Hi, here's the next one for you. Beet, maize, sunflower and rapeseed growers are short of both sprays and hoeing crews. I want a driverless weeding robot that straddles the rows and hoes between them. Growers and contractors will buy it, about 20 a year, and their own mechanics will look after it in a farm workshop. Nobody there is qualified for high voltage. We're a steel fabrication shop: no press tools or moulds for this, and our milling machine can't take a whole chassis.

Rows are 750 mm apart. It should cover at least 0.6 hectares an hour before turns, at 5 km/h, for eight hours on one night's charge. It hoes 20 to 90 mm deep and leaves no more than 150 mm unhoed on each side of a row, and the tools must still follow the row when the robot runs 80 mm off line. In hard soil one share takes 600 N of draught. A buried stone standing 100 mm above the cutting edge mustn't break anything. The crop can be 400 mm tall while we hoe, and 500 mm when it only drives over. Let it carry 200 kg of tools. Headlands are narrow, so it has to step sideways to the next pass. Field gates are 4 m wide, and the trailer takes 2 tonnes.

It works in rain, mud and dust, with people walking about. It must notice them all round, anyone must be able to stop it from any corner, and it has to satisfy ISO 18497.

---

**Three rows through a four-metre gate**

The wheels must run midway between rows, so the track is a multiple of 750 mm. With two rows underneath, only one gap is worked: 0.75 m × 5 km/h is under 0.4 ha/h, too little. With three rows the track is 2,250 mm and two gaps are worked, 1.5 m × 5 km/h = 0.75 ha/h. Legs, pods and side scanners add 1,034 mm to the track, so this machine is 3,284 mm wide. Four rows would make it 4,034 mm, which doesn't pass the gate. Three rows it is, with passes 1,500 mm apart, so the outer wheels' lane is hoed on the next pass, while the inner wheels run in a gap that is already hoed.

I estimate about 1,720 kg; 1,500 kg is the mass I aim for. I size on the heavier figure, 4.2 kN a wheel. Four shares in hard soil pull 4 × 600 N = 2.4 kN. Rolling on loose soil at 0.095 of the weight takes another 1.6 kN.

**A leg beside the tyre, an axis above it**

Skid steering would tear up the headland, and a normal steered axle can't step sideways. So each wheel has its own drive and turns 90° either way. A fork round the tyre would be stiff, but the wheel would have to drop out of it. I use a single leg outboard of the tyre, with the hub inside the rim and the gearmotor behind it in the leg, so the wheel comes off sideways after the centre plug and four bolts.

The leg arches over so that the steering axis passes through the tyre's middle. With the axis in the column, 163 mm to the side, the rated 1,250 N of wheel pull would add about 200 Nm to every steering move. As drawn, turning on the spot needs about 4.2 kN × 0.7 × 71 mm = 210 Nm, with 71 mm as the effective friction radius of a 200 mm tyre. A 400 W servo with a 100:1 reducer and a 76/19 gear pair gives 400 Nm.

Each column is a welded box, 75 × 290 mm in 6 mm plate. With half the wheel load acting sideways, the moment near its top is 2.1 kN × 0.88 m + 4.2 kN × 0.163 m = 2.5 kNm. Where the service windows weaken it to 53 cm³, that is about 50 MPa.

Each wheel has a 2.4 kW motor and a 90:1 reducer, good for 500 Nm at 240°/s. On a 400 mm radius the four pull 5 kN against the 4 kN needed. 200°/s would give 5.0 km/h only without load and slip. The loaded tyre rolls on about 385 mm, where 240°/s makes 5.8 km/h, so slip may take 14 %. The controller holds 5 km/h over the ground. The reducer carries torque only. The wheel load goes through a C45 axle and two opposed taper roller bearings in a ductile iron hub, behind a cassette seal and a greased labyrinth.

The chassis can't go on our mill, and a slewing ring needs a flat seat. So both races sit on loose machined rings, bedded on levelling resin and bolted after welding.

**Getting under the crop without putting the frame in it**

One long lift seems simplest. But taking the shares from 100 mm deep to 500 mm high means 600 mm of travel, and the toolbar, 843 mm up when raised, would then work at about 240 mm, in a 400 mm crop. I split the travel. A parallelogram with 1,000 mm arms lowers the toolbar 337 mm, to about 500 mm, with its cheeks at 440 mm. Each hoe then reaches down on its own 400 mm links, which have 398 mm of travel. The gauge wheels need 323 mm of that; the other 75 mm follows hollows.

With 200 kg of tools and 150 kg of arms and carriage, the lift ram sees 350 kg × 9.81 × 2.61 = 9.0 kN at its worst end, fully raised. It is rated at 12 kN. For work underneath, two M12 bolts in lugs on the front beam are screwed home through the cheeks of the raised carriage. For driving, a 22 mm spacer under each head keeps the tightened bolt 4 mm clear of its cheek. They are reached from in front, where nothing hangs over the hand. If the ram lets go they hold 3.4 kN, 1.7 kN each, and on 8 mm of lever that is about 140 MPa at rest, against 640 MPa for 8.8 steel. The jolt from the play in their 16 mm holes has to be worked out before release. The middle beam takes the twist: 2.4 kN × 1.25 m of draught plus 3.4 kN × 0.92 m of weight is 6.1 kNm, half to each end, or about 66 MPa of shear in the 80 × 80 × 4 tube.

To follow the row I could steer the whole rover, but that moves 1.7 t for each correction. Instead the toolbar slides ±100 mm on two profile rails 240 mm apart. The draught's moment puts 2.4 kN × 0.8 m / 0.24 m = 8 kN on a rail, 4 kN a block, and each block is rated at 32 kN.

A self-locking actuator swings each hoe up. The worst push is 530 N × 385/77 = 2.6 kN against 3.5 kN. Drawn in, its slotted eye leaves the hoe free to float on its gauge wheel.

For stones, a shear bolt would stop an unmanned machine. A spring tine would change depth with every hard patch. I use a rigid arm that a spring holds on a stop. The spring's 2.0 kN at 128 mm holds 640 N at a share 400 mm below the pivot, and the arm's weight brings that to about 700 N. So it stays put at 600 N, and a stone swings it up 20°, lifting the point 120 mm.

**Power that a farm mechanic may touch**

Fully charged, 16 cells at 3.65 V make 58.4 V, below the high-voltage limit of 60 V DC. Two lithium iron phosphate packs hold 2 × 51.2 V × 314 Ah = 32 kWh, hung under the deck in a box on each side. Drives, fuses and contactors sit on a tray above each pack, behind a hatch.

The wheel cables run down the hollow steering axis with 700 mm of free length, so the 93° stop twists them 133° a metre. The hoe cables cross to the sliding toolbar in a rolling loop.

A safety-rated lidar on the mast covers the whole width ahead, one under the rear beam the width behind, and two scanners the flanks. Each leg has a pressure-sensitive edge. There is a stop button at all four pod ends and a pull cord along each side. These stop inputs open the contactors, and the brakes fall in.

**What twenty a year asks of the shop**

Nearly everything structural is laser-cut S355 or S235 plate and sawn tube, welded in jigs. The pods are folded 2 mm aluminium, and slots in the panels take up the welded frame's ±2 mm. On the weldments, only the faces for rails, their blocks and the hubs are milled: the rail beds and saddles after welding, the drive plate while its box is still loose.

Chassis, legs and lift frames are welded and coated first. Hubs and wheels go on the legs, battery boxes under the decks, then legs and steering gears. The complete carriage is pinned in, trays and harness follow, and pods, tarpaulin and mast close it. For service each battery box comes off downward, with the wheels turned 90° to make room between the tyres.

**Check against the brief**

- Output: met, 0.75 ha/h before turns at a full 5 km/h, and still 0.6 ha/h at 4 km/h.
- Speed: met without slip, not yet shown in hard soil. The loaded tyre makes 5.8 km/h. In hard soil the wheels push with 4 kN, 24 % of the weight, for which I allow 10 % slip, and 5.8 × 0.9 = 5.2 km/h is left. The slip is to be measured in the field; above 14 % the reducer needs a faster ratio. In hard soil 1 kN of pull is left, about a 6 % slope.
- Eight hours: missed, in light soil too. Heading home at 20 % leaves 25.7 kWh; 4 kN at 1.4 m/s is 5.6 kW over the ground, and with 10 % slip 6.2 kW at the wheels. With a quarter lost before them, that is 25.7 × 0.75 / 6.2 = 3.1 hours. Eight hours hold only below 3.2 kW on average, and rolling alone takes 1.6 kN × 1.4 m/s = 2.2 kW, or 3.0 kW from the packs, which leaves next to nothing for hoeing. Another pair of boxed packs adds about 300 kg, which takes the heavier figure past the trailer's limit. Eight hours of hard soil take 8 × 6.2 = 50 kWh at the wheels, or 66 kWh from the packs if a quarter is lost on the way; a second pair makes only 2 × 25.7 = 51 kWh. So a question to the buyer: may the rover stop by day to recharge the missing 40 kWh, which takes over six hours at 63 A a pack (6.5 kW for both), or may a heavier trailer carry it with at least two more pairs? The present pair charges within a night, in about 314 Ah / 63 A = 5 hours.
- Depth: met in setting range, up to 100 mm, set by hand at each shank. Whether a hoe's 530 N keeps two shares down in hard soil is to be tested; if not, it needs ballast. Whoever sets them reaches under 350 kg that would hang on the lift ram alone, so the two lock bolts are turned in first. Before that the hoes are let down on their stop pins, because the lock doesn't hold them.
- Unhoed strip: met with the hoe centred, 130 mm a side with the tines set wide; that leaves 20 mm for tracking error.
- Off-line running: met in travel, ±100 mm; tracking accuracy is to be tested.
- Draught and stones: draught met on paper, 700 N against 600 N. The point clears a 100 mm stone by 20 mm, but that nothing breaks isn't shown: the shank's stress from the blow at 5 km/h has to be calculated. A snag at peak traction may put 270 MPa in a lift pin, an estimate to be set against its yield strength and tested.
- Crop height: met over the rows on firm ground, 425 mm while hoeing, as loaded tyres take 15 mm off the drawn height; the hoe heads hang lower, at about 355 mm, but in the middle of the gaps. Driving over, the share points at their deepest setting stand about 545 mm up. Where tyres sink over 25 mm, the lift must stop higher.
- Tools: met, 200 kg.
- Sideways step: met. The controller centres the toolbar before steering past 60°, because a rear bumper could otherwise meet a lowered tine.
- Gate: met, 3.28 m.
- Trailer: met at 1.5 t or 1.72 t, but not surely at about 1.8 t with the full 200 kg of tools, because the mass is an estimate. The parts' masses are to be added up, and the first machine gets weighed.
- Voltage: met, 58.4 V against 60 V.
- Stopping from any corner: met, with a button at each pod end.
- Weather, all-round detection and ISO 18497: to be tested and assessed.

There is no suspension. Tyres and frame twist must follow the ground, which keeps the frame simple. If two diagonal wheels carry everything, a leg sees about 100 MPa; the frame's own stress in that twist is still to be calculated before release.

The model that follows has one pair of packs, too little for eight hours of hoeing, and stays so until the buyer has answered.

design.py (build123d, millimetres) builds the pieces and their assembly, and ends with product, the parts list, where each made piece names the folder of its shop programs. Its other words: bodies: what moves as one, the first standing still; joins: how the copies of a body hold; joints: a tree, each at 0 in the pose drawn; stops: copies that meet at the end of a range; loops: pins that close a linkage; couples: gears, screws, belts and cables; rolls: how it runs on the floor; springs: their two ends; cables: drawn only; order: each copy with the way it comes from, and how far; show: about six seconds of the product at work; along: threaded on before the wire is fixed; digs: goes into the ground; yearly: how many are made in a year; spec: the ratings, loads, sizes and flows of such a product; drives: what moves each axis; tools: tool points with their payload. Part 1 of 6:

FILE: design.py
"""Straddling weeding rover: four steered and driven wheels, two pods, a sensor mast and a lifting, side-shifting hoe."""
from collections import defaultdict
from functools import cache
from math import acos, asin, atan2, ceil, cos, degrees, dist, hypot, pi, radians, sin, sqrt, tan

from build123d import *


# ---------------------------------------------------------------- sizes
RIGHT, LEFT, BACK, AHEAD, UP, DOWN = (1, 0, 0), (-1, 0, 0), (0, 1, 0), (0, -1, 0), (0, 0, 1), (0, 0, -1)
ON_BASE = (Align.CENTER, Align.CENTER, Align.MIN)
CLEAR = {3: 3.4, 4: 4.5, 5: 5.5, 6: 6.6, 8: 9, 10: 11, 12: 13.5}  # ISO 273 medium
NUT_HOLE = {4: 6, 5: 7, 6: 9}  # rivet nuts
RIVET_HOLE, PLAY, TAKE_UP = 4.1, 0.5, 4  # the panels' slots take up the welded frame's +-2


def ring(count, circle, start=0):
    """Evenly spaced points on a bolt circle."""
    return [(circle / 2 * cos(a), circle / 2 * sin(a)) for a in (radians(start + 360 * k / count) for k in range(count))]


def grid(xs, ys):
    return [(x, y) for x in xs for y in ys]


def both(size):
    return (-size, size)


def polar(centre, length, angle):
    return (centre[0] + length * cos(radians(angle)), centre[1] + length * sin(radians(angle)))


# Stance: three rows of 750 under the machine
TRACK, WHEELBASE, ROW = 2250, 1440, 750
TYRE_D, TYRE_W, LUG_H, LUGS, RIM_D = 800, 200, 24, 20, 406  # 7.50-16 on a 5.50F rim
AXLE_Z = TYRE_D / 2

# Pods; x runs outward from the inner wall, z up from the deck's underside
POD_X, POD_W, POD_FRONT, POD_REAR, SKIN, SKIN_BEND, HOOD_BEND = 815, 605, -1090, 1050, 2, 3, 8
SKIRT_H, CREASE_H, BROW_H, LIP_H, FLANGE_W = 95, 190, 355, 32, 28
SIDE_LEAN, NOSE_LEAN, ROOF_RISE = 27.5, 30, 5
BROW_Y = POD_FRONT + (BROW_H - CREASE_H) * tan(radians(NOSE_LEAN))
PANEL_SCREW_H, END_SCREWS_X = 48, (22, 208, 394, 580)
SKIRT_SCREWS_Y, WALL_SCREWS_Y = [-1065 + 190 * k for k in range(12)], (-800, -270, 130, 760)
LIP_RIVETS_Y = [-820 + 225 * k for k in range(9)]
BRACE, BRACE_RIVETS, BRACES = 20, (-138, -46, 46, 138), (((-922, 270), 38), ((877, 394), -54))  # angle's leg; (y, z) and slope of each
COAMING, COAMING_T, TAPE_W, TAPE_T, TAPE_GAP = 20, 3, 12, 3, 2  # behind the inner wall
VISOR_OFF, VISOR_EDGE, VISOR_ARCH, VISOR_RIVETS_X = 17, 66, 62, (45, 160, 275, 435)
VENT_X, VENT_UP, VENT_CUT, VENT_PITCH = 235, 75, (160, 70), 186
OUTLET_H, FAN_FLANGE, FAN_DEPTH = 300, 2, 30  # air outlet in the tail
STOP_X, STOP_UP, STOP_HOLE = 434, 48, 22.5  # IEC 60947-5-1 panel hole
TAIL_STOP = (STOP_X, POD_REAR, 190)
LAMP_X, BROW_SETBACK = 380, 20
TOWER_AT, DOME_AT, WHIP_AT = (132, 400), (167, 710), (88, -915)
LAMP_GLAND, WALL_GLAND = (-1000, 245), (-940, 136)  # through the inner wall
WALL_LEADS = {"left": {"right camera": (-4, -9, 5), "left camera": (4, -9, 5), "lidar": (8, 6, 7), "antenna": (8, -2, 4), "mast camera": (-8, 6, 5),
                       "lidar stop": (-8, -2, 5)},
              "right": {"mast lamp": (-8, -2, 5)}}  # y and z in the cable entry, diameter
HATCH_HALF, HATCH_LOW, HATCH_OFF, HATCH_TOP, HATCH_CORNER = 660, 120, 14, 70, 50
MOUTH_HALF, MOUTH_LOW, MOUTH_MARGIN, SEAL_W, SEAL_H = 620, 148, 55, 16, 15  # opening behind the hatch
LATCH_Y, LATCH_H, HINGE_ALONG, HINGE_RISE, HINGE_GAP = 415, 170, 430, 4, 14
HINGE_LEAF, HINGE_PITCH = 29, 56
HINGE_SCREWS = [along + off for along in both(HINGE_ALONG) for off in both(HINGE_PITCH / 2)]
STRIP_L, STRIP_W, STRIP_T, STRIP_SCREWS = 1240, 30, 6, (-600, -200, 0, 200, 600)  # under hatch and roof

# Chassis: S355 tubes on two deck plates
DECK_Z, DECK_T, DECK_INSET = 1100, 10, 8
BEAM, BEAM_WALL, BEAM_CAP_T, RAIL_W, MID_BEAM_Y, LOOM_HOLE = 80, 4, 8, 60, 290, 40
DECK_TOP = DECK_Z + DECK_T
BEAM_Z, BEAM_TOP = DECK_TOP + BEAM / 2, DECK_TOP + BEAM
FRAME_IN, FRAME_OUT = POD_X + SKIN, POD_X + POD_W - SKIN
FRONT_BEAM_Y, REAR_BEAM_Y = POD_FRONT + SKIN + BEAM / 2, POD_REAR - SKIN - BEAM / 2
RAIL_L, RAIL_Y = REAR_BEAM_Y - FRONT_BEAM_Y - BEAM, (REAR_BEAM_Y + FRONT_BEAM_Y) / 2
DECK_WINDOW, DECK_GLAND, ENTRY_HOLE, DECK_LEADS = (330, 560), (200, 215), 25, {"scanner": (0, 4, 6), "switch": (0, -4, 5)}
BEAM_GLANDS, BEAM_GLAND_DROP, BEAM_GLAND_D, CAMERA_PITCH = (-115, -90, 90, 115), 7, 16, 76

# Legs; x runs outward from the steering axis, z up from the ground
LEG_IN, LEG_OUT, LEG_HALF, LEG_FOOT, LEG_TOP, LEG_T, LEG_BEND = 125, 200, 145, 265, 1035, 6, 8
ARM_UNDER, ARM_JOINT, ARM_CORNER, ARM_END, ARM_END_HALF, GUSSET = 955, -55, -105, -160, 85, 75
LEG_MID, LEG_INSIDE, LEG_TOP_T = (LEG_IN + LEG_OUT) / 2, LEG_HALF - LEG_T, 20
COVER_HALF, COVER_RIM, COVER_RISE, COVER_SLOPE, COVER_T = 110, 26, 22, 16, 1.5  # slit corners for the brake
LOWER_COVER, UPPER_COVER, INNER_COVER = (432, 276), (845, 230), (755, 320)  # middle, height
ARM_COVER, ARM_COVER_X, ARM_WINDOW = (190, 250), -10, (120, 170)
ARM_COVER_SCREWS = grid((-83, 0, 83), both(113))
DRIVE_BOX, DRIVE_WALL, DRIVE_FACE, DRIVE_PLATE_T = 250, 6, 35, 15
DRIVE_SKIM, DRIVE_SEAT_D, DRIVE_CLAMPS = 1, 232, grid(both(105), both(105))  # the clamping holes also drain the box
BUMPER_HOLES = grid((LEG_MID - 14, LEG_MID + 14), (300, 360, 420, 480))
BUMPER_SCREWS = [p for p in BUMPER_HOLES if p[1] in (300, 480)]
BUMPER_LEAD, LEAD_HOLE = (LEG_MID, 330), 13
BUMPER_W, BUMPER_LOW, BUMPER_HIGH, BUMPER_REACH, BUMPER_BASE_T, BUMPER_T = 72, 272, 510, 285, 8, 3
BAR_W, BAR_H, BAR_L, BAR_Z, EDGE_SCREWS = 60, 40, 350, 315, (-130, 70)
BAR_GUSSET = (230, 36)

# Wheel hub, along the axle from the tyre's middle plane
WHEEL_FACE, NAVE_T, DISC_T, WHEEL_PILOT = -100, 6, 1.5, 60
WHEEL_BOLTS, BOLT_PITCH, BOLT_SEAT, BOLT_WINDOW = ring(4, 100, 25), 1.5, (16, 22), 30  # 4 x M14 x 1.5 on 100, in 60 degree seats
DISC_FLAT, DISC_R, DISC_DEPTH, DISC_BEND = 165, 194, 26, 30
BEARING_BORE, BEARING_D, BEARING_W, CUP_W, BEARING_AT = 60, 95, 23, 17.5, (-58, -7)  # ISO 355 32012 X, back to back
SEAL_BORE, SEAL_D, SEAL_T, SEAL_TRACK, SEAL_PRESS, SHOULDER_D = 70, 100, 12, 76, 0.09, 85  # DIN 3760 seat
MUD_RING_D, MUD_RING_GRIP, MUD_RING_LAP, MUD_GAP, MUD_PRESS = 136, 12, 17, 1, 0.09
TAB_T, TAB_W, TAB_ROOT, TAB_SLOT, TAB_SLOT_L = 1.5, 8, 25, 10, 24  # DIN 5406 MB11, and its slot in the axle
HUB_NOSE, HUB_D, HUB_FLANGE_D, HUB_FLANGE_T, HUB_PILOT, HUB_BACK = -72, 120, 230, 15, 170, 40
HUB_SCREWS, MOTOR_SCREWS = ring(6, 200, 30), ring(6, 150)
AXLE_FLANGE_D, AXLE_FLANGE_T, AXLE_END, AXLE_THREAD, AXLE_PITCH, AXLE_STEP = 130, 16, 32, 55, 2, -60  # KM11
AXLE_MOUTH, PLUG_THREAD, PLUG_PITCH, PLUG_DEPTH = 46.4, 48, 1.5, 20  # DIN 908
AXLE_BORE, AXLE_KEY, AXLE_KEY_TO = 35, 10, 20.8  # DIN 6885
AXLE_SEAT, AXLE_SLIDE, HUB_SEAT = BEARING_BORE + 0.024, BEARING_BORE - 0.015, BEARING_D - 0.03  # m6 at the wheel, g6 at the nut; N7

# Steering
SLEW_D, SLEW_RACE, SLEW_BORE, SLEW_H, SLEW_THREAD, SLEW_GAP, DECK_BORE = 330, 250, 140, 38, 25, 8, 212
SLEW_OUTER, SLEW_INNER, SLEW_DOWEL = ring(12, 296, 15), ring(8, 170, 22.5), (85, 0)
# Both races lie on loose machined rings, which are bedded on levelling resin against the weldments; the film is left off
SEAT_D, SEAT_BORE, SEAT_T, SEAT_DEPTH, SEAT_SCREWS = 364, 240, 15, 3, ring(4, 348, 45)
LEG_RING_T, LEG_RING_BORE, DOWEL_L = 12, 108, 35
SLEW_TOP, SLEW_FOOT = DECK_Z - SEAT_T + SEAT_DEPTH, LEG_TOP + LEG_RING_T
SEAT_PILOT, LEG_PILOT = SLEW_D + 0.2, SLEW_BORE - 0.15
STEER_RANGE, STEER_STOP, STOP_PIN_D, STOP_PIN_L, STOP_PIN_OUT, STOP_SECTOR = 90, 93, 16, 32, 14, 240
MODULE, GEAR_TEETH, PINION_TEETH, BACKLASH = 3, 76, 19, 0.15
GEAR_SEAT, GEAR_HUB_D, GEAR_HUB_H, GEAR_W, GEAR_BORE, GEAR_DISH, GEAR_DISH_H = SLEW_TOP - SLEW_GAP, 204, 50, 30, 120, 196, 25
GEAR_Z, CENTRES = GEAR_SEAT + GEAR_HUB_H, MODULE * (GEAR_TEETH + PINION_TEETH) / 2
PINION_W, PINION_BORE, PINION_KEY, PINION_KEY_TO, PINION_WASHER_T = 32, 25, 8, 15.8, 6  # DIN 6885
STOOL_T, STOOL_TOP, STOOL_HALF, STOOL_FOOT, STOOL_SPAN, SERVO_PILOT = 8, 78, 160, 215, (-84, 63), 80
STOOL_SCREWS, SERVO_SCREWS = grid(both(196), both(40)), grid(both(45), both(45))
SCALE_BORE, SCALE_D, SCALE_T, READER_ANGLE, READER_PITCH = 190, 216, 6, 48, 18
READER_AT = polar((0, -CENTRES), (SCALE_BORE + SCALE_D) / 4, READER_ANGLE)
GUARD_REACH, GUARD_FOOT, GUARD_HOLE, READER_LEAD = 163, 30, 70, (106, STOOL_TOP - STOOL_T - 7)
GEAR_GUARD_SCREWS, PINION_GUARD_SCREWS = grid(both(STOOL_HALF + 17), (-CENTRES - 50,)), grid(both(120), (STOOL_SPAN[1] + 20,))

# Battery boxes and electrics; x runs outward from the wheel track
BOX_IN, BOX_OUT, BOX_HALF, BOX_FLOOR, BOX_T, BOX_LIP = -295, 235, 375, 715, 3, 34
BOX_MID = (BOX_IN + BOX_OUT) / 2
BOX_END_SCREWS = grid((BOX_IN + 21, BOX_OUT - 21), (765, 905, 1045))
BOX_HANGERS = [(x, BOX_HALF + 23) for x in (BOX_MID - 210, BOX_MID - 70, BOX_MID + 70, BOX_MID + 210)]
PACK, PACK_SCREWS = (440, 680, 270), grid(both(180), both(290))
TRAY, TRAY_T, MOUNT_H, TRAY_HOLE, TRAY_HOLE_D = (440, 860), 4, 20, (15, 20), 80
TRAY_X, TRAY_TOP, TRAY_MOUNTS = -8, DECK_TOP + MOUNT_H + TRAY_T, grid((-210, 194), both(290))
CASES = {"wheel drive": (160, 110, 60), "servo drive": (120, 80, 40), "distributor": (150, 60, 45), "contactor": (56, 56, 75),
         "fuse": (100, 40, 35), "isolator": (70, 70, 60), "converter": (150, 80, 45), "computer": (150, 140, 65), "safety": (200, 70, 45),
         "precharge": (80, 40, 45), "plug": (100, 50, 35)}
SEATS = {"wheel +": ("wheel drive", 100, 365), "wheel -": ("wheel drive", 100, -365), "steer +": ("servo drive", -110, 375),
         "steer -": ("servo drive", -110, -375), "distributor": ("distributor", 95, -240), "first": ("contactor", 160, -140),
         "second": ("contactor", 50, -140), "fuse": ("fuse", 135, 60), "isolator": ("isolator", 150, -35),
         "converter": ("converter", 100, 190), "computer": ("computer", -125, -40), "small": ("servo drive", -125, 130),
         "safety": ("safety", -100, 248), "branch": ("fuse", 135, 115), "precharge": ("precharge", 32, -68),
         "charge": ("contactor", 10, 110), "plug": ("plug", 90, 270)}
EAR, EAR_T = 14, 3
BOARD, BOARD_T, BOARD_CORNER, BOARD_AT, STANDOFF_L, STANDOFF_D = (130, 90), 1.6, 3, (-120, -205), 12, 4.2
CHARGE_AT, CHARGE_HOLE, CHARGE_PITCH, CHARGE_DEPTH = (110, 190), 52, 72, 45  # in the tail
BOARD_HOLES = grid((-60, 0, 60), both(40))
BOARD_PLUGS = dict(zip(("supply", "lamp", "bus", "fan", "debug", "tower", "safety", "mast lamp"), grid((-42, -18, 18, 42), (34, -34))))

# Corner posts, in the leg's frame
POST_T, POST_X, POST_OUT, POST_Y, POST_LOW, POST_SCREWS = 4, 270, 368, 240, 690, ((243, 140), (243, 220))
POST_CAP_T = 8
POST_TOP = DECK_Z - POST_CAP_T
SCANNER_AT, SCANNER_W, SHIELD_Z, GUARD_Z, SHIELD_T = (382, 175), 118, 740, 676, 3
SCANNER_SCREWS, SHIELD_SCREWS, GUARD_SCREWS = ((340, 765), (340, 850)), ((-46, -46), (-46, 46), (46, 0)), ((0, -20), (0, 20))
HOOD_TIE, CHEEK_SCREWS = (345, 920), ((340, 765), (365, 765), (410, 765), (340, 850))
LEAD_COVER_Y, LEAD_COVER_SCREWS = 196, ((212, 940), (212, 860), (212, 780), (220, 707))
CORD_SWITCH, CORD_SCREWS, CORD_EYE = (145, 885), ring(3, 50, 60), (217, 1015)
CORD_GUIDE, EYE_RING, EYE_BAR, EYE_REACH = (325, 1008), 12, 5, 16
TARGET_WEB, TARGET_BACK, TARGET_SCREWS, SHELF_Z, SHELF_W, SHELF_FRONT = 362, 110, ((150, 735), (200, 735)), 935, 55, 195

# Lift, side shift and hoes; points are (y, z)
# The lift lowers the toolbar until its edge is 500 over the soil; the hoes reach the ground on their own links
ARM_L, ARM_W, ARM_T, ARM_WALL, ARM_RISE, LIFT_SWING, LINK_GAP = 1000, 60, 40, 3, 4, 20, 170
# Two skins close the lower frame to a box, which takes the roll and the sway: 1 kN sideways at the shares moves them about 4
TIE, TIES_AT, ARM_SKIN_T, ARM_SKIN_HALF, ARM_SKIN_END = 60, (70, 900), 3, 150, 912
UPPER_TIES_AT = (TIES_AT[0], TIES_AT[1] + 40)  # the front one stands ahead of the ram
CHEEK_X, CHEEK_T, ARM_X, BOSS_D, BOSS_L = 179, 12, 134, 40, 46
ARM_NOSE = (-860, 1120)
ARM_PIVOT = polar(ARM_NOSE, ARM_L, ARM_RISE)
LUG_L, LUG_W, LUG_T, RAM_ANCHOR = 50, 44, 10, (-150, 1480)


def on_arm(along, over, swing=0):
    """(y, z) of a place on the lower frame."""
    return polar(polar(ARM_PIVOT, along, 180 + ARM_RISE + swing), over, 90 + ARM_RISE + swing)


RAM_EYE = on_arm(TIES_AT[1], TIE / 2 + LUG_L)
RAM_L = hypot(RAM_EYE[0] - RAM_ANCHOR[0], RAM_EYE[1] - RAM_ANCHOR[1])
# Each arm pin runs through both plates; a snag at peak traction puts 23 kN on one end, and 270 MPa in the pin
ARM_PIN_D, ARM_BUSH_D, ARM_BUSH_FLANGE_D, KEEPER_W, KEEPER_T, PIN_TAP = 25, 28, 35, 30, 6, 18
PIN_D, CAP_D, CAP_T = 20, 52, 4
BUSH_D, BUSH_L, BUSH_FLANGE_D, BUSH_FLANGE_T, BUSH_PRESS = 23, 20, 30, 1.5, 0.06  # ISO 3547 wrapped bush
CLEVIS_D, CLEVIS_GRIP, CLIP_D, CLIP_T = 16, 76, 12, 1.3  # DIN 6799
SPAR_AT, SPAR_W, SPAR_H, SPAR_L, SPAR_HOLES, STAY_AT = (-810, 1030), 40, 80, 1580, (-720, -460, -30, 290, 460, 720), (-880, 985)
SPAR_WALL, STAY_D = 3, 25
# For service, a bolt on each side is screwed home in a lug on the front beam and holds the raised carriage; for driving, as drawn, a spacer
# under its head keeps it out of the cheek
LOCK_AT, LOCK_X, LOCK_HOLE, LOCK_SPACER_L = (-915, 1073), CHEEK_X + CHEEK_T + 5, 16, 22
TOOLBAR_AT, TOOLBAR, TOOLBAR_WALL, TOOLBAR_L, SHIFT, FLANGE_BOLT, CHEEK_HOLE = (-632, 895), 80, 5, 1300, 100, 103, (-797, 910)
# Two size 25 profile rails (ISO 12090) carry the draught's moment; they hang under their beds, out of the dirt
GUIDE_SPAN, GUIDE_L, GUIDE_W, GUIDE_H, GUIDE_SINK, GUIDE_PITCH = 240, 700, 23, 22, 9, 60
GUIDE_SCREWS = [GUIDE_PITCH * (k - 5.5) for k in range(12)]
BLOCK_W, BLOCK_L, BLOCK_H, BLOCK_SCREWS = 48, 110, 40, grid(both(17.5), both(25))
BED_W, BED_H, BED_SKIM, BED_TAP, BED_Z, BED_NOTCH = 40, 30, 2, 15, 1067, 20
SADDLE_T, SADDLE_HALF, SADDLE_EYE = 14, 148, 22
SADDLE_TOP = BED_Z - BED_H / 2 + BED_SKIM - BLOCK_H
SHIFTER_L, EYE_W, EYE_BALL, EYE_NECK, CHEEK_GLAND = 560, 30, 26, 18, (-805, 1195)
SHIFT_LOOP_X, HOE_LEAD_ASIDE = 540, 75  # the hoes' cables: where each turns from spar to toolbar, and how far beside its hoe it runs
# Each hoe stands swung up for travel, on its own actuator
HOE_T, HOE_LINK, HOE_GAP, HOE_RISE, HOE_SWING = 8, 400, 130, 46, 62
LINK_W, LINK_H, LINK_WALL, LINK_EYE, LINK_EYE_L, PIVOT_HOLE = 50, 30, 3, 40, 56, 12.5
HOE_PIVOT, CLAMP_SEAT, CLAMP_BOLTS = (-520, 750), 52, (-50, 0, 50)
HOE_KNEE = polar(HOE_PIVOT, HOE_LINK, HOE_RISE)
# One pin between the links stops the lower one on its way up and the upper one on its way down
STOP_OFF = (LINK_H + CLEVIS_D) / 2
STOP_ALONG = (HOE_GAP * cos(radians(HOE_RISE - HOE_SWING)) - STOP_OFF * (1 + cos(radians(HOE_SWING)))) / sin(radians(HOE_SWING))
HOE_STOP = polar(polar(HOE_PIVOT, STOP_ALONG, HOE_RISE), STOP_OFF, HOE_RISE + 90)
# The actuator only pushes, on a horn at the upper link's knee: 2.6 kN bear the hoe's 54 kg. Drawn in, its slotted eye lets the hoe float
HOE_ANCHOR, HORN_R, HORN_ANGLE = (150, 1105), 90, 55
UPPER_KNEE = (HOE_KNEE[0], HOE_KNEE[1] + HOE_GAP)
HORN_PIN, HORN_PIN_LOW = (polar(UPPER_KNEE, HORN_R, HOE_RISE + HORN_ANGLE - swing) for swing in (0, HOE_SWING))
JACK_L = dist(HORN_PIN, HOE_ANCHOR)
JACK_STROKE = int(JACK_L - dist(HORN_PIN_LOW, HOE_ANCHOR))
JACK_CASE, JACK_ROD, JACK_STUD, FLOAT_EYE_W, FLOAT_EYE_T, FLOAT_ROOT, THIN_NUT = 285, 165, 24, 44, 20, 40, 6
FORK_GAP, FORK_T = 44, 6  # between the horns, and between a tine holder's plates
GAUGE_AT, GAUGE_D, GAUGE_W = (-47, 790), 260, 56
# The tines trail the gauge wheel, one 180 behind the other, so that their shares overlap by 30; each slides 37 inward
TINE_BARS, TINE_BAR, TINE_BAR_L, TINE_BAR_OUT, TINE_X = {1: (-60, 1020), -1: (120, 1020)}, 30, 205, 160, 115
# Each tine is a rigid arm, which a spring holds on its stop up to 700 N at the share. A stone swings it up by 20 degrees, which lifts
# the share's point 120, and takes 1.3 kN at full depth, 1.9 kN at the most. Places are (y, z) from the tine bar
TINE_L, TINE_H, TINE_T, TINE_TAIL, TINE_BOSS_D, TINE_BOSS_L = 445, 44, 20, -115, 36, 40
TINE_PIVOT, TINE_POST, TINE_HOOK, HOOK_NOTCH, TINE_STOP_Y = (-45, -60), (-45, -190), (356, -120), 12, -90
HOLDER_CAP, HOLDER_CAP_Z, HOLDER_PLAY = (-110, 30), 20, 0.5
SPRING_WIRE, SPRING_D, SPRING_EYE, SPRING_NECK = 10, 65, 34, 30
SPRING_POST_D, SPRING_GROOVE = 25, (16, 28, 20)  # the groove: from, to, diameter
SHANK_W, SHANK_T, SHANK_BEND, SHANK_L, SHANK_FOOT, SHARE_PITCH, SHARE_AHEAD = 40, 20, 60, 440, 160, 4, 50
JAW, JAW_T, JAW_BOLTS, JAW_DROP = (80, 68), 15, grid(both(SHANK_W / 2 + 5.4), both(21)), -TINE_PIVOT[1]  # the bolts keep the shank upright
# The shanks stand drawn up; they are set once for a crop, and cut to 100 under the gauge wheels
SHANK_HEEL_Z, SHANK_DROP, SHANK_WORK = 767, 190, 135
JAW_OVER_HEEL = TINE_BARS[1][1] - JAW_DROP - SHANK_HEEL_Z
SHANK_STOPS = (JAW_OVER_HEEL - JAW[1] / 2 - 6.5, JAW_OVER_HEEL + JAW[1] / 2 + 6.5 + SHANK_DROP)  # two M8 heads meet the rear jaw
SHARE_W, SHARE_L, SHARE_T, SHARE_SWEEP, SHARE_BEVEL, SHARE_LAND, SHARE_SCREWS = 260, 160, 4, 120, 25, 0.3, (52, 78)

# Tarpaulin and its bows; taut panels without creases, their folds formed as round bends
TARP_T, TARP_HEM, TARP_BROW, TARP_CROWN, TARP_EAVE, TARP_KNEE_Y = 1, 1085, 1266, 1546, 1455, -250
TARP_HALF, TARP_RIDGE, TARP_THROAT, TARP_SCREWS_X = POD_X - TARP_T, 430, 140, (-760, -380, 0, 380, 760)
TARP_LAP, HEM_WINDOW, HEM_BAR_W, HEM_BAR_T, HEM_BAR_L = 25, (50, 13), 20, 5, 1600  # the seams are lapped and welded; a bar lies in each hem
EAVE_FLAP, EAVE_STRIP_W, EAVE_STRIP_T, EAVE_ENDS = 28, 20, 3, (-1045, 1015)  # the side edges are turned up, and clamped to the pods
HEM_RAIL, HEM_WALL, HEM_RAIL_L = 25, 2, 1600
TARP_SCREW_Z = DECK_TOP - HEM_RAIL / 2
TARP_FRONT, TARP_REAR = POD_FRONT + SKIN - TARP_T, POD_REAR - SKIN + TARP_T
BOW_D, BOW_WALL, BOW_BEND, BOW_FOOT_Y, APRON_HALF, APRON_T = 20, 2, 50, -1035, 795, 3


def over_eave(y):
    """(y, z) on the middle of the turned-up edge."""
    share = min(1, (y - TARP_FRONT) / (TARP_KNEE_Y - TARP_FRONT))
    return (y, TARP_BROW + (TARP_EAVE - TARP_BROW) * share + EAVE_FLAP / 2 + 2)


EAVE_SCREWS = [over_eave(y) for y in (-1020, -810, -520, -210, 190, 590, 990)]


# Mast; the head's points are (y, z) from the middle of its floor
FOOT_X, FOOT_T, MAST_T, MAST_BOLTS_Y, MAST_BOLT_Z, MAST_KNEE = 129, 10, 5, (-1055, -1010, -965), 1310, 1345
HEAD_AT, HEAD_HALF, MAST_TOP_X, HEAD_SCREWS = (0, -940, 1670), 130, 100, grid(both(68), (-22, 32))
MAST_HOLE = (100, -910)  # for the loom, in the tarpaulin
HEAD_SIDE = [(-52, 0), (-52, 49), (-112, 70), (-112, 110), (-7, 181), (150, 175), (58, 0)]
HEAD_T, HEAD_BASE_T, BULKHEAD_T, HEAD_CAP_T, CAP_SCREWS = 2, 3, 5, 30, ((50, 80), (50, 104))
LIDAR_SCREWS, HANGER_T, HANGER_DROP, HANGER_SCREWS = grid(both(42), both(42)), 4, 58, grid(both(12), (-30,))
MAST_CAMERA_AT, MAST_CAMERA_PITCH, MAST_CAMERA_DIP = (36, 18), 44, 35
FACE_SCREWS, HEAD_WINDOW, TIE_HOLES = grid(both(100), (-44,)), (60, 16), (177, 286)
REAR_LIDAR_Z, REAR_LIDAR_DIP, REAR_LIDAR_LEAD, LIDAR_HANGER_L = 1075, 15, 7, 125  # under the rear beam
HEAD_LEADS, TOP_GLAND = {"lidar": (4, 2, 7), "lidar stop": (-2, -5, 5), "antenna": (-5, 3, 4)}, 20


# ---------------------------------------------------------------- modelling helpers
def frame(origin, x=RIGHT, z=UP):
    return Location(Plane(origin, x_dir=x, z_dir=z))


def across(x):
    """Lays a plate drawn in (y, z) upright at x; its thickness runs toward +x."""
    return frame((x, 0, 0), BACK, RIGHT)


def facing(y):
    """Lays a plate drawn in (x, z) upright at y; its thickness runs toward -y."""
    return frame((0, y, 0), RIGHT, AHEAD)


def point(at, *xyz):
    return (at * Pos(*xyz)).position


def heading(at, way):
    return point(at, *way) - at.position


def corners(points, radii, closed=True):
    """Lines through points, with an arc at each corner that has a radius."""
    stops = []
    for k, (p, r) in enumerate(zip(points, radii)):
        if not r:
            stops.append([p])
            continue
        a, b = (points[k - 1] - p).normalized(), (points[(k + 1) % len(points)] - p).normalized()
        half = acos(a.dot(b)) / 2
        stops.append([p + a * (r / tan(half)), p + (a + b).normalized() * (r / sin(half) - r), p + b * (r / tan(half))])
    edges = []
    for k, stop in enumerate(stops):
        if len(stop) == 3:
            edges.append(Edge.make_three_point_arc(*stop))
        if closed or k + 1 < len(stops):
            edges.append(Edge.make_line(stop[-1], stops[(k + 1) % len(stops)][0]))
    return Wire(edges)


def normal(points):
    return sum((a.cross(b) for a, b in zip(points, points[1:] + points[:1])), Vector()).normalized()


def outline(*points):
    """A face through (x, y) or (x, y, corner radius)."""
    if normal([Vector(*p[:2]) for p in points]).Z < 0:
        points = points[::-1]
    return Face(corners([Vector(*p[:2]) for p in points], [p[2] if len(p) > 2 else 0 for p in points]))


def section(*points):
    """Half a section through (radius, z), to be revolved about Z."""
    return Plane.XZ * outline(*points)


def set_in(points, steps):
    """A flat polygon with each of its edges moved inward by its own step."""
    n = normal(points)
    inward = [n.cross(b - a).normalized() for a, b in zip(points, points[1:] + points[:1])]
    moved = []
    for k, p in enumerate(points):
        c = inward[k - 1].dot(inward[k])
        moved.append(p + (inward[k - 1] * (steps[k - 1] - c * steps[k]) + inward[k] * (steps[k] - c * steps[k - 1])) / (1 - c * c))
    return moved


def fold(t, radius, outside, *facets):
    """Folded sheet. Facets are its flat faces on one side, as (x, y, z) or (x, y, z, corner radius); each shares an
    edge with an earlier one and is bent there, on one radius or on its own from a list. The first facet looks toward
    `outside`, and the metal lies behind it."""
    facets = [[(Vector(*tuple(p)[:3]), (*p, 0)[3]) for p in facet] for facet in facets]
    spots = lambda i: [p for p, _ in facets[i]]
    edges = lambda i: list(zip(spots(i), spots(i)[1:] + spots(i)[:1]))

    def hinge(j):
        for i in range(j):
            for m, (a, b) in enumerate(edges(i)):
                e = (b - a).normalized()
                for k, (c, d) in enumerate(edges(j)):
                    if max((q - a).cross(e).length for q in (c, d)) < 1e-4 and 0 < ((c + d) / 2 - a).dot(e) < (b - a).length:
                        return i, m, k, e, (d - c).dot(e) > 0

    if normal(spots(0)).dot(Vector(outside)) < 0:
        facets[0].reverse()
    steps, bends = [[0] * len(facet) for facet in facets], []
    for j in range(1, len(facets)):
        if hinge(j)[4]:
            facets[j].reverse()
        i, m, k, e, _ = hinge(j)
        n, n2 = normal(spots(i)), normal(spots(j))
        angle = atan2(n.cross(n2).dot(e), n.dot(n2))
        r = (radius[j - 1] if isinstance(radius, list) else radius) + (t if angle > 0 else 0)
        steps[i][m] = steps[j][k] = r * tan(abs(angle) / 2)
        bends.append((i, m, j, k, e, n, angle, r))
    flats = [set_in(spots(i), steps[i]) for i in range(len(facets))]
    solids = [Solid.extrude(Face(corners(flat, [r for _, r in facet])), normal(flat) * -t) for flat, facet in zip(flats, facets)]
    for i, m, j, k, e, n, angle, r in bends:
        a, b, c, d = flats[i][m], flats[i][(m + 1) % len(flats[i])], flats[j][(k + 1) % len(flats[j])], flats[j][k]
        start, end = a + e * max(0, (c - a).dot(e)), b + e * min(0, (d - b).dot(e))
        way = 1 if angle > 0 else -1
        cut_face = Face(Wire.make_polygon([start, end, end - n * t, start - n * t]))
        solids.append(Solid.revolve(cut_face, degrees(abs(angle)), Axis(start - n * (r * way), e * way)))
    return solids[0].fuse(*solids[1:], tol=1e-4).clean() if bends else solids[0]


def strip(profile, place, start, end):
    """Facets of a strip of one width, folded along a profile; place(a, b, w) gives the point in space."""
    return [[place(*p, start), place(*p, end), place(*q, end), place(*q, start)] for p, q in zip(profile, profile[1:])]


def flange(a, b, toward, width=FLANGE_W, inset=10, taper=14):
    """A flange on the edge a-b, with its ends held back and tapered."""
    a, b = Vector(a), Vector(b)
    e = (b - a).normalized()
    w = (Vector(toward) - e * Vector(toward).dot(e)).normalized() * width
    return [a + e * inset, b - e * inset, b - e * (inset + taper) + w, a + e * (inset + taper) + w]


def punch(d, points):
    """Round holes in the open sketch."""
    with Locations(*points):
        Circle(d / 2, mode=Mode.SUBTRACT)


def pierce(d, spots, way, reach=6):
    """Holes through a wall of the open part, `reach` to each side of their spots."""
    with Locations(*[Plane(tuple(s), z_dir=way).location for s in spots]):
        Cylinder(d / 2, 2 * reach, mode=Mode.SUBTRACT)


def slot(d, spots, way, along, reach=6):
    """Like pierce, but drawn out along a direction."""
    with BuildSketch() as hole:
        SlotCenterToCenter(TAKE_UP, d)
    for spot in spots:
        extrude(frame(tuple(spot), along, way) * hole.sketch, reach, both=True, mode=Mode.SUBTRACT)


def rod(d, start, end, at=(0, 0), mode=Mode.ADD):
    """A cylinder along Z in the open part."""
    with Locations((*at, min(start, end))):
        Cylinder(d / 2, abs(end - start), align=ON_BASE, mode=mode)


def block(w, d, start, end, at=(0, 0), r=0, mode=Mode.ADD):
    """A block along Z in the open part, with upright edges of radius r."""
    shape = outline(*[(at[0] + x * w / 2, at[1] + y * d / 2, r) for x, y in ((-1, -1), (1, -1), (1, 1), (-1, 1))])
    extrude(Pos(0, 0, start) * shape, end - start, dir=UP, mode=mode)


def box_section(w, h, wall):
    """EN 10219 hollow section."""
    with BuildSketch() as sketch:
        RectangleRounded(w, h, 2 * wall)
        RectangleRounded(w - 2 * wall, h - 2 * wall, wall, mode=Mode.SUBTRACT)
    return sketch.sketch


def angle_section(leg, wall):
    """Equal angle, with its corner at the origin."""
    return outline((0, 0), (leg, 0), (leg, wall), (wall, wall), (wall, leg), (0, leg))


def gear_face(teeth):
    """Involute spur teeth of 20 degrees, one of them on +X."""
    pitch = MODULE * teeth / 2
    base, root, tip = pitch * cos(radians(20)), pitch - 1.25 * MODULE, pitch + MODULE
    involute = lambda r: sqrt(max((r / base) ** 2 - 1, 0)) - acos(min(base / r, 1))
    half = lambda r: degrees((pi * MODULE / 2 - BACKLASH) / (2 * pitch) + involute(pitch) - involute(r))
    low = max(base, root)
    radii, edges, step = [low + (tip - low) * (k / 5) ** 1.5 for k in range(6)], [], 360 / teeth
    at = lambda r, angle: Vector(*polar((0, 0), r, angle))
    for a in (k * step for k in range(teeth)):
        edges += [Edge.make_spline([at(r, a + side * half(r)) for r in radii]) for side in (-1, 1)]
        edges += [Edge.make_line(at(root, a + side * half(low)), at(low, a + side * half(low))) for side in (-1, 1) if low > root]
        edges.append(Edge.make_three_point_arc(at(tip, a - half(tip)), at(tip, a), at(tip, a + half(tip))))
        edges.append(Edge.make_three_point_arc(at(root, a + half(low)), at(root, a + step / 2), at(root, a + step - half(low))))
    return Face(Wire(edges))


def other_hand(part):
    with BuildPart() as mirrored:
        mirror(part, about=Plane.YZ)
    return mirrored.part


# ---------------------------------------------------------------- chassis
BEAM_NUTS = [(x, DECK_Z + PANEL_SCREW_H) for hole in END_SCREWS_X for x in both(POD_X + hole)]
CAMERA_NUTS = [x + off for x in both(ROW / 2) for off in both(CAMERA_PITCH / 2)]


def make_end_beam():
    with BuildPart() as beam:
        extrude(box_section(BEAM, BEAM, BEAM_WALL), FRAME_OUT, both=True)
        pierce(NUT_HOLE[6], [(-BEAM / 2, z - BEAM_Z, x) for x, z in BEAM_NUTS] + [(BEAM / 2, 0, x) for x in CAMERA_NUTS], RIGHT)
    return beam.part


def make_beam_cap():
    """Closes an end beam, and takes the skirt's last screw."""
    with BuildPart() as cap:
        with BuildSketch():
            RectangleRounded(BEAM - 2 * BEAM_WALL - PLAY, BEAM - 2 * BEAM_WALL - PLAY, BEAM_WALL)
            punch(6, [(SKIRT_SCREWS_Y[-1] - REAR_BEAM_Y - PLAY / 2, 0)])
        extrude(amount=BEAM_CAP_T)
    return cap.part


def make_middle_beam():
    with BuildPart() as beam:
        extrude(box_section(BEAM, BEAM, BEAM_WALL), FRAME_IN, both=True)
        pierce(BEAM_GLAND_D, [(-BEAM / 2, -BEAM_GLAND_DROP, x) for x in BEAM_GLANDS], RIGHT)
    return beam.part


def make_inner_rail():
    with BuildPart() as rail:
        extrude(box_section(RAIL_W, BEAM, BEAM_WALL), RAIL_L / 2, both=True)
        pierce(NUT_HOLE[6], [(-RAIL_W / 2, 0, y - RAIL_Y) for y in WALL_SCREWS_Y], RIGHT)
        pierce(LOOM_HOLE, [(0, 0, MID_BEAM_Y - RAIL_Y)], RIGHT, RAIL_W)
    return rail.part


def make_outer_rail():
    with BuildPart() as rail:
        extrude(box_section(RAIL_W, BEAM, BEAM_WALL), RAIL_L / 2, both=True)
        pierce(NUT_HOLE[6], [(RAIL_W / 2, 0, y - RAIL_Y) for y in SKIRT_SCREWS_Y[1:-1]], RIGHT)
    return rail.part


COAMING_L = POD_REAR - POD_FRONT - 2 * (SKIN + SKIN_BEND)


def make_coaming():
    """Seal-welded along the inner rail and over the end beams, it stands higher than the notches in the pod's wall."""
    with BuildPart() as coaming:
        extrude(angle_section(COAMING, COAMING_T), COAMING_L / 2, both=True)
    return coaming.part


def make_wall_seal():
    """At its free thickness, a third of which the wall squeezes away."""
    with BuildPart() as tape:
        block(TAPE_T, TAPE_W, -COAMING_L / 2, COAMING_L / 2)
    return tape.part


def make_hem_rail():
    with BuildPart() as rail:
        extrude(box_section(HEM_RAIL, HEM_RAIL, HEM_WALL), HEM_RAIL_L / 2, both=True)
        pierce(NUT_HOLE[6], [(-HEM_RAIL / 2, 0, x) for x in TARP_SCREWS_X], RIGHT)
    return rail.part


def steering_bore():
    """The gear's stop pin runs in the wider sector, and meets its ends."""
    apex = (-STOP_PIN_D / 2 / sin(radians(STEER_STOP)), 0)
    with BuildSketch() as bore:
        Circle(STOP_SECTOR / 2)
        add(outline(apex, polar(apex, STOP_SECTOR, STEER_STOP), (-2 * STOP_SECTOR, 0), polar(apex, STOP_SECTOR, -STEER_STOP)), mode=Mode.SUBTRACT)
        Circle(DECK_BORE / 2)
    return bore.sketch


def make_deck():
    """One plate serves both sides, turned over."""
    inner, outer = FRAME_IN + DECK_INSET - TRACK / 2, FRAME_OUT - DECK_INSET - TRACK / 2
    front, rear = POD_FRONT + SKIN + DECK_INSET, POD_REAR - SKIN - DECK_INSET
    with BuildPart() as deck:
        with BuildSketch():
            add(outline((inner, front, 10), (outer, front, 10), (outer, rear, 10), (inner, rear, 10)))
            with Locations((TRAY_X, 0)):
                RectangleRounded(*DECK_WINDOW, 40, mode=Mode.SUBTRACT)
            punch(6, TRAY_MOUNTS)
            for end in both(1):
                about_axis = lambda points: [(x, end * (WHEELBASE / 2 + y)) for x, y in points]
                with Locations(*about_axis([(0, 0)])):
                    add(steering_bore(), mode=Mode.SUBTRACT)
                punch(CLEAR[12], about_axis(SLEW_OUTER))
                punch(6, about_axis(SEAT_SCREWS))
                for d, screws in ((10, STOOL_SCREWS), (6, GEAR_GUARD_SCREWS + PINION_GUARD_SCREWS)):
                    punch(d, about_axis([(x, -y - CENTRES) for x, y in screws]))
                punch(8, about_axis(POST_SCREWS))
                punch(ENTRY_HOLE, about_axis([DECK_GLAND]))
                punch(10, [(x, end * y) for x, y in BOX_HANGERS])
        extrude(amount=DECK_T)
    return deck.part


def ring_seat_blank():
    with BuildSketch() as blank:
        Circle(SEAT_D / 2)
        punch(SEAT_BORE, [(0, 0)])
        punch(CLEAR[6], SEAT_SCREWS)
    return blank.sketch


def make_ring_seat():
    """Its recess is the slewing ring's face and pilot. Four screws hold it under the deck while the resin sets."""
    with BuildPart() as seat:
        extrude(ring_seat_blank(), SEAT_T)
        rod(SEAT_PILOT, SEAT_T - SEAT_DEPTH, SEAT_T, mode=Mode.SUBTRACT)
        pierce(CLEAR[12], [(*p, 0) for p in SLEW_OUTER], UP, SEAT_T)
    return seat.part


def make_lift_tower():
    """Drawn about the lower arm's pivot."""
    beam = (MID_BEAM_Y - ARM_PIVOT[0], BEAM_Z - PLAY - ARM_PIVOT[1])
    with BuildPart() as tower:
        with BuildSketch():
            add(outline((-38, -38, 30), (90, -110, 20), (225, -110, 20), (225, 35, 30), (-25, 335, 20), (-255, 335, 15), (-255, 245, 15), (-38, 190, 20)))
            with Locations(beam):
                RectangleRounded(BEAM + 2 * PLAY, BEAM + 2 * PLAY, 2 * BEAM_WALL, mode=Mode.SUBTRACT)
            punch(ARM_PIN_D, [(0, 0), (0, LINK_GAP)])
            punch(10, [(0, LINK_GAP / 2)])
        extrude(amount=CHEEK_T)
    return tower.part


def make_tower_tie():
    with BuildPart() as tie:
        extrude(box_section(TIE, TIE, BEAM_WALL), CHEEK_X, both=True)
        pierce(6.6, [(0, -TIE / 2, 100)], BACK)  # vent
    return tie.part


def make_ram_lug():
    with BuildPart() as lug:
        with BuildSketch():
            add(outline((-LUG_L, -LUG_W / 2), (LUG_W / 2, -LUG_W / 2, 20), (LUG_W / 2, LUG_W / 2, 20), (-LUG_L, LUG_W / 2)))
            punch(CLEVIS_D, [(0, 0)])
        extrude(amount=LUG_T)
    return lug.part


def make_mast_foot():
    """Drawn about the front beam's upper rear edge."""
    back, top = FRONT_BEAM_Y + BEAM / 2, MAST_BOLT_Z + 20 - BEAM_TOP
    with BuildPart() as foot:
        with BuildSketch():
            add(outline((-64, 0), (0, 0), (0, -60), (30, -60, 5), (72, 40, 20), (72, top, 8), (-64, top, 8)))
            punch(8, [(y - back, MAST_BOLT_Z - BEAM_TOP) for y in MAST_BOLTS_Y])
        extrude(amount=FOOT_T)
    return foot.part


def make_lock_lug():
    """Drawn about its bolt; it is welded to the front beam's rear face."""
    root, high = FRONT_BEAM_Y + BEAM / 2 - LOCK_AT[0], BEAM_TOP - 10 - LOCK_AT[1]
    with BuildPart() as lug:
        with BuildSketch():
            add(outline((root, high - 60), (-22, -22, 18), (22, -22, 18), (22, 22, 18), (root, high)))
            punch(12, [(0, 0)])
        extrude(amount=CHEEK_T)
    return lug.part


def make_lock_spacer():
    return washer(CLEAR[12], 24, LOCK_SPACER_L)


def make_apron():
    """Carries the tarpaulin's front edge."""
    height = TARP_BROW - BEAM_TOP - 4
    with BuildPart() as apron:
        with BuildSketch():
            add(outline((-APRON_HALF, 0), (APRON_HALF, 0), (APRON_HALF, height, 15), (-APRON_HALF, height, 15)))
        extrude(amount=APRON_T)
    return apron.part


def bow_line(front_x, knee_x, knee_z):
    """A bow's centre line, just under the cloth; it starts on the front beam and ends on the rear one."""
    share = (BOW_FOOT_Y - TARP_FRONT) / (TARP_KNEE_Y - TARP_FRONT)
    x, z, under = front_x + (knee_x - front_x) * share, TARP_BROW + (knee_z - TARP_BROW) * share, BOW_D / 2 + 2
    return [Vector(x, BOW_FOOT_Y, BEAM_TOP), Vector(x, BOW_FOOT_Y, z - under), Vector(knee_x, TARP_KNEE_Y, knee_z - under),
            Vector(knee_x, REAR_BEAM_Y, knee_z - under), Vector(knee_x, REAR_BEAM_Y, BEAM_TOP)]


RIDGE_LINE = {side: bow_line(side * TARP_THROAT, side * TARP_RIDGE, TARP_CROWN) for side in both(1)}


def bow(line):
    with BuildPart() as tube:
        with BuildSketch(Plane(line[0])):
            Circle(BOW_D / 2)
            Circle(BOW_D / 2 - BOW_WALL, mode=Mode.SUBTRACT)
        sweep(path=corners(line, [0, *[BOW_BEND] * (len(line) - 2), 0], closed=False))
    return tube.part


def make_left_ridge_bow():
    return bow(RIDGE_LINE[1])


def make_right_ridge_bow():
    return other_hand(make_left_ridge_bow())


# ---------------------------------------------------------------- legs and bumpers
def make_leg_cheek():
    with BuildPart() as cheek:
        with BuildSketch():
            add(outline((LEG_IN, LEG_FOOT), (LEG_OUT, LEG_FOOT), (LEG_OUT, LEG_TOP), (ARM_JOINT, LEG_TOP), (ARM_JOINT, ARM_UNDER),
                        (LEG_IN - GUSSET, ARM_UNDER, 6), (LEG_IN, ARM_UNDER - GUSSET, 6)))
            punch(CLEAR[8], BUMPER_HOLES)
            punch(LEAD_HOLE, [BUMPER_LEAD])
        extrude(amount=LEG_T)
    return cheek.part


def cover_screws(cover):
    """(y, z) about the cover's middle."""
    return grid(both(COVER_HALF - 10), (-cover[1] / 2 + 34, 0, cover[1] / 2 - 34))


def make_leg_back():
    with BuildPart() as back:
        with BuildSketch():
            add(outline((-LEG_INSIDE, LEG_FOOT), (LEG_INSIDE, LEG_FOOT), (LEG_INSIDE, LEG_TOP), (-LEG_INSIDE, LEG_TOP)))
            for cover in (LOWER_COVER, UPPER_COVER):
                with Locations((0, cover[0])):
                    RectangleRounded(2 * (COVER_HALF - COVER_RIM), cover[1] - 2 * COVER_RIM, 15, mode=Mode.SUBTRACT)
                punch(6, [(y, cover[0] + z) for y, z in cover_screws(cover)])
        extrude(amount=LEG_T)
    return back.part


def arm_plan(inset, outer):
    """The arm seen from above, `inset` inside its outer faces."""
    plan = [(outer, LEG_HALF), (ARM_CORNER, LEG_HALF), (ARM_END, ARM_END_HALF), (ARM_END, -ARM_END_HALF), (ARM_CORNER, -LEG_HALF), (outer, -LEG_HALF)]
    return [(p.X, p.Y) for p in set_in([Vector(*p) for p in plan], [inset] * 5 + [0])]


def make_leg_liner():
    """Floor, inner side and the underside of the arm."""
    plan = arm_plan(LEG_T, LEG_IN)
    under = [(*p, ARM_UNDER, LEG_BEND + 1 if 0 < k < 5 else 0) for k, p in enumerate(plan)]
    floor, side = strip([(LEG_OUT - LEG_T, LEG_FOOT), (LEG_IN, LEG_FOOT), (LEG_IN, ARM_UNDER)], lambda x, z, y: (x, y, z), -LEG_INSIDE, LEG_INSIDE)
    with BuildPart() as liner:
        add(fold(LEG_T, LEG_BEND, LEFT, side, floor, under))
        pierce(HUB_PILOT + 10, [(LEG_IN, 0, AXLE_Z)], RIGHT, 8)
        pierce(10, [(LEG_OUT - 22, 0, LEG_FOOT)], UP, 8)  # drain
        with BuildSketch(Plane.YZ.offset(LEG_IN)):
            with Locations((0, INNER_COVER[0])):
                RectangleRounded(2 * (COVER_HALF - COVER_RIM), INNER_COVER[1] - 2 * COVER_RIM, 15)
        extrude(amount=LEG_T, mode=Mode.SUBTRACT)
        pierce(6, [(LEG_IN, y, INNER_COVER[0] + z) for y, z in cover_screws(INNER_COVER)], RIGHT, 8)
        block(*ARM_WINDOW, ARM_UNDER, ARM_UNDER + LEG_T, (ARM_COVER_X, 0), 30, Mode.SUBTRACT)
        pierce(6, [(ARM_COVER_X + x, y, ARM_UNDER) for x, y in ARM_COVER_SCREWS], UP, 8)
    return liner.part


def make_leg_nose():
    facets = strip(arm_plan(0, ARM_JOINT), lambda x, y, z: (x, y, z), ARM_UNDER, LEG_TOP)
    with BuildPart() as nose:
        add(fold(LEG_T, LEG_BEND, LEFT, facets[2], facets[1], facets[3], facets[0], facets[4]))
    return nose.part

def make_leg_top():
    with BuildPart() as top:
        with BuildSketch():
            add(outline(*[(*p, LEG_BEND + 1 if 0 < k < 5 else 0) for k, p in enumerate(arm_plan(LEG_T, LEG_OUT - LEG_T))]))
            punch(GEAR_BORE, [(0, 0)])
            punch(12, SLEW_INNER)
            punch(10, [SLEW_DOWEL])
        extrude(amount=LEG_TOP_T)
    return top.part


LEG_SPIGOT = (GEAR_BORE - PLAY) / 2
LEG_RING_UNDER = [(LEG_SPIGOT - 1, -SEAT_DEPTH), (LEG_SPIGOT, 1 - SEAT_DEPTH), (LEG_SPIGOT, 0), (SLEW_RACE / 2, 0)]
LEG_RING_OVER = [(SLEW_RACE / 2, LEG_RING_T), (LEG_PILOT / 2, LEG_RING_T), (LEG_PILOT / 2, LEG_RING_T + SEAT_DEPTH - 0.5), (LEG_PILOT / 2 - 0.5, LEG_RING_T + SEAT_DEPTH)]


def make_leg_ring():
    """The inner race's face and pilot, with a spigot in the leg's top; the gear's screws clamp it."""
    with BuildPart() as seat:
        revolve(section(*LEG_RING_UNDER, *LEG_RING_OVER, (LEG_RING_BORE / 2, LEG_RING_T + SEAT_DEPTH), (LEG_RING_BORE / 2, -SEAT_DEPTH)), Axis.Z)
        pierce(CLEAR[12], [(*p, 0) for p in SLEW_INNER], UP, LEG_RING_T)
        pierce(10.1, [(*SLEW_DOWEL, 0)], UP, LEG_RING_T)
    return seat.part


def make_drive_box():
    with BuildPart() as box:
        extrude(box_section(DRIVE_BOX, DRIVE_BOX, DRIVE_WALL), LEG_IN - DRIVE_FACE - DRIVE_PLATE_T)
    return box.part


def drive_plate_blank():
    with BuildSketch() as blank:
        RectangleRounded(DRIVE_BOX, DRIVE_BOX, 2 * DRIVE_WALL)
        punch(HUB_PILOT, [(0, 0)])
        punch(CLEAR[6], DRIVE_CLAMPS)
    return blank.sketch


def make_drive_plate():
    """Faced, bored and tapped once it is welded on its box; the box's far end is then welded to the leg."""
    with BuildPart() as plate:
        extrude(drive_plate_blank(), DRIVE_PLATE_T + DRIVE_SKIM)
        rod(DRIVE_SEAT_D, DRIVE_PLATE_T, DRIVE_PLATE_T + DRIVE_SKIM, mode=Mode.SUBTRACT)
        pierce(12, [(*p, 0) for p in HUB_SCREWS], UP, DRIVE_PLATE_T)
    return plate.part


def leg_cover(cover):
    """A raised lid with four sloping sides and a mitred rim."""
    ring_at = lambda inset, z: [Vector(x * (COVER_HALF - inset), y * (cover[1] / 2 - inset), z) for x, y in ((1, -1), (1, 1), (-1, 1), (-1, -1))]
    crown, foot = ring_at(COVER_RIM + COVER_SLOPE, COVER_RISE + COVER_T), ring_at(COVER_RIM, COVER_T)
    sides, rims = [], []
    for k in range(4):
        a, b, c, d = crown[k - 1], crown[k], foot[k], foot[k - 1]
        e = (b - a).normalized()
        out, gap = e.cross(Vector(UP)), e * 1.6
        sides.append([a + gap, b - gap, c - gap, d + gap])
        rims.append([d + gap, c - gap, c - gap + (e + out) * (COVER_RIM - 9), c + e * (COVER_RIM - 19) + out * COVER_RIM,
                     d - e * (COVER_RIM - 19) + out * COVER_RIM, d + gap + (out - e) * (COVER_RIM - 9)])
    with BuildPart() as lid:
        add(fold(COVER_T, COVER_T, UP, crown, *sides, *rims))
        pierce(CLEAR[6], [(*p, 0) for p in cover_screws(cover)], UP, 2)
    return lid.part


def make_lower_leg_cover():
    return leg_cover(LOWER_COVER)


def make_upper_leg_cover():
    return leg_cover(UPPER_COVER)


def make_inner_leg_cover():
    with BuildPart() as lid:
        with BuildSketch():
            RectangleRounded(2 * COVER_HALF + 10, INNER_COVER[1], 12)
            punch(CLEAR[6], cover_screws(INNER_COVER))
        extrude(amount=COVER_T)
    return lid.part


def make_arm_cover():
    """Opens on the cables where they leave the steering axis."""
    with BuildPart() as lid:
        with BuildSketch():
            RectangleRounded(*ARM_COVER, 12)
            punch(CLEAR[6], ARM_COVER_SCREWS)
        extrude(amount=COVER_T)
    return lid.part


def make_bumper_base():
    with BuildPart() as base:
        with BuildSketch():
            add(outline(*[(x, z, 2) for x, z in ((-BUMPER_W / 2, BUMPER_LOW), (BUMPER_W / 2, BUMPER_LOW), (BUMPER_W / 2, BUMPER_HIGH), (-BUMPER_W / 2, BUMPER_HIGH))]))
            punch(8, [(x - LEG_MID, z) for x, z in BUMPER_SCREWS])
            punch(LEAD_HOLE, [(0, BUMPER_LEAD[1])])
        extrude(amount=BUMPER_BASE_T)
    return base.part


BUMPER_SLOPE = ((BUMPER_BASE_T, BUMPER_HIGH - 3), (BUMPER_REACH, BAR_Z + BAR_H / 2 - 4))


def make_bumper_side():
    with BuildPart() as side:
        with BuildSketch():
            add(outline((BUMPER_BASE_T, BUMPER_LOW + 3), (BUMPER_REACH, BAR_Z - BAR_H / 2 + 4), *BUMPER_SLOPE[::-1]))
            add(outline((60, 328, 4), (222, 332, 3), (60, 436, 4)), mode=Mode.SUBTRACT)
        extrude(amount=BUMPER_T)
    return side.part


def make_bumper_ridge():
    (a, b), (c, d) = BUMPER_SLOPE
    with BuildPart() as ridge:
        with BuildSketch():
            Rectangle(BUMPER_W - 2 * BUMPER_T, int(hypot(c - a, d - b)) - 4)
        extrude(amount=BUMPER_T)
    return ridge.part


BAR_X = LEG_MID + BUMPER_W / 2 - BAR_L / 2


def make_bumper_bar():
    with BuildPart() as bar:
        extrude(box_section(BAR_W, BAR_H, BUMPER_T), BAR_L / 2, both=True)
        for d, wall in ((CLEAR[6], BAR_W / 2), (12, -BAR_W / 2)):  # the wide ones let screw and key in
            pierce(d, [(wall, 0, x) for x in EDGE_SCREWS], RIGHT)
        pierce(LEAD_HOLE, [(0, 0, LEG_MID - BAR_X)], RIGHT, BAR_W)
    return bar.part


def make_bumper_gusset():
    """Drawn about the corner between bar and arm."""
    length, width = BAR_GUSSET
    with BuildPart() as gusset:
        with BuildSketch():
            add(outline((0, 0), (-length, 0), (-length, -4), (0, -width)))
        extrude(amount=BUMPER_T)
    return gusset.part


def make_safety_edge():
    """Pressure-sensitive rubber profile on its aluminium rail."""
    with BuildPart() as edge:
        extrude(outline((0, -16), (32, -16, 15), (32, 16, 15), (0, 16)), BAR_L / 2, both=True)
        pierce(6, [(0, 0, x) for x in EDGE_SCREWS], RIGHT, 13)
    return edge.part


# ---------------------------------------------------------------- wheels and hubs, along Z, outward positive
def make_tyre():
    r, w, bead = TYRE_D / 2, TYRE_W / 2, RIM_D / 2
    whole = lambda half: [*half, *[(p[0], -p[1], *p[2:]) for p in half[::-1]]]
    carcass = whole([(bead, 50), (bead, 70), (bead + 20, 70), (bead + 60, w - 2, 60), (r - LUG_H - 40, w - 2), (r - LUG_H - 12, w - 18), (r - LUG_H, 35)])
    air = whole([(bead - 1, 54), (bead + 24, 56), (bead + 66, w - 16), (r - LUG_H - 44, w - 16), (r - LUG_H - 16, 45)])
    # A lug's sections: across the tyre, round it, and the radii of its root and its face
    bar = [(-8, -46, r - LUG_H - 6, r), (46, 2, r - LUG_H - 10, r - 3), (w - 12, 28, r - LUG_H - 36, r - 10), (w + 1, 33, r - LUG_H - 46, r - 20)]

    def lug(side):
        with BuildPart() as part:
            loft([Pos(0, 0, side * z) * Rot(0, 0, degrees(turn / r)) * outline((root, -18), (face, -13), (face, 13), (root, 18)) for z, turn, root, face in bar], ruled=True)
        return part.part

    lugs = {side: lug(side) for side in both(1)}
    with BuildPart() as tyre:
        revolve(section(*carcass), Axis.Z)
        revolve(section(*air), Axis.Z, mode=Mode.SUBTRACT)
        add([Rot(0, 0, 360 * (k + (side + 1) / 4) / LUGS + degrees(46 / r)) * lugs[side] for k in range(LUGS) for side in lugs])
    return tyre.part


SEAT_CONE = (BOLT_SEAT[1] - BOLT_SEAT[0]) / 2 / tan(radians(30))


def make_rim():
    bead, nave = RIM_D / 2, WHEEL_FACE + NAVE_T
    with BuildPart() as rim:
        revolve(section((WHEEL_PILOT / 2, WHEEL_FACE), (150, WHEEL_FACE), (bead - 22, -40), (bead - 4, -46), (bead - 4, -74), (bead + 18, -76),
                        (bead + 18, -70), (bead, -70), (bead, -42), (bead - 19, -35), (bead - 19, 30), (bead, 42), (bead, 70), (bead + 18, 70),
                        (bead + 18, 76), (bead - 4, 74), (bead - 4, 44), (bead - 23, 32), (bead - 23, -30), (146, nave), (WHEEL_PILOT / 2, nave)), Axis.Z)
        pierce(BOLT_SEAT[0], [(*p, WHEEL_FACE) for p in WHEEL_BOLTS], UP, 8)
        with Locations(*[(*p, WHEEL_FACE) for p in WHEEL_BOLTS]):
            Cone(BOLT_SEAT[1] / 2, BOLT_SEAT[0] / 2, SEAT_CONE, align=ON_BASE, mode=Mode.SUBTRACT)
        rod(8, 36, 68, (0, bead - 14))  # valve
    return rim.part


def make_wheel_bolt():
    """Drawn about the nave's face, on which its cone seats directly."""
    low, high = BOLT_SEAT
    with BuildPart() as bolt:
        revolve(section((0, -NAVE_T - 17), (7, -NAVE_T - 17), (7, -SEAT_CONE), (low / 2, -SEAT_CONE), (high / 2, 0), (high / 2, 2), (0, 2)), Axis.Z)
        extrude(hexagon(17, 2), 10, dir=UP)
    return bolt.part
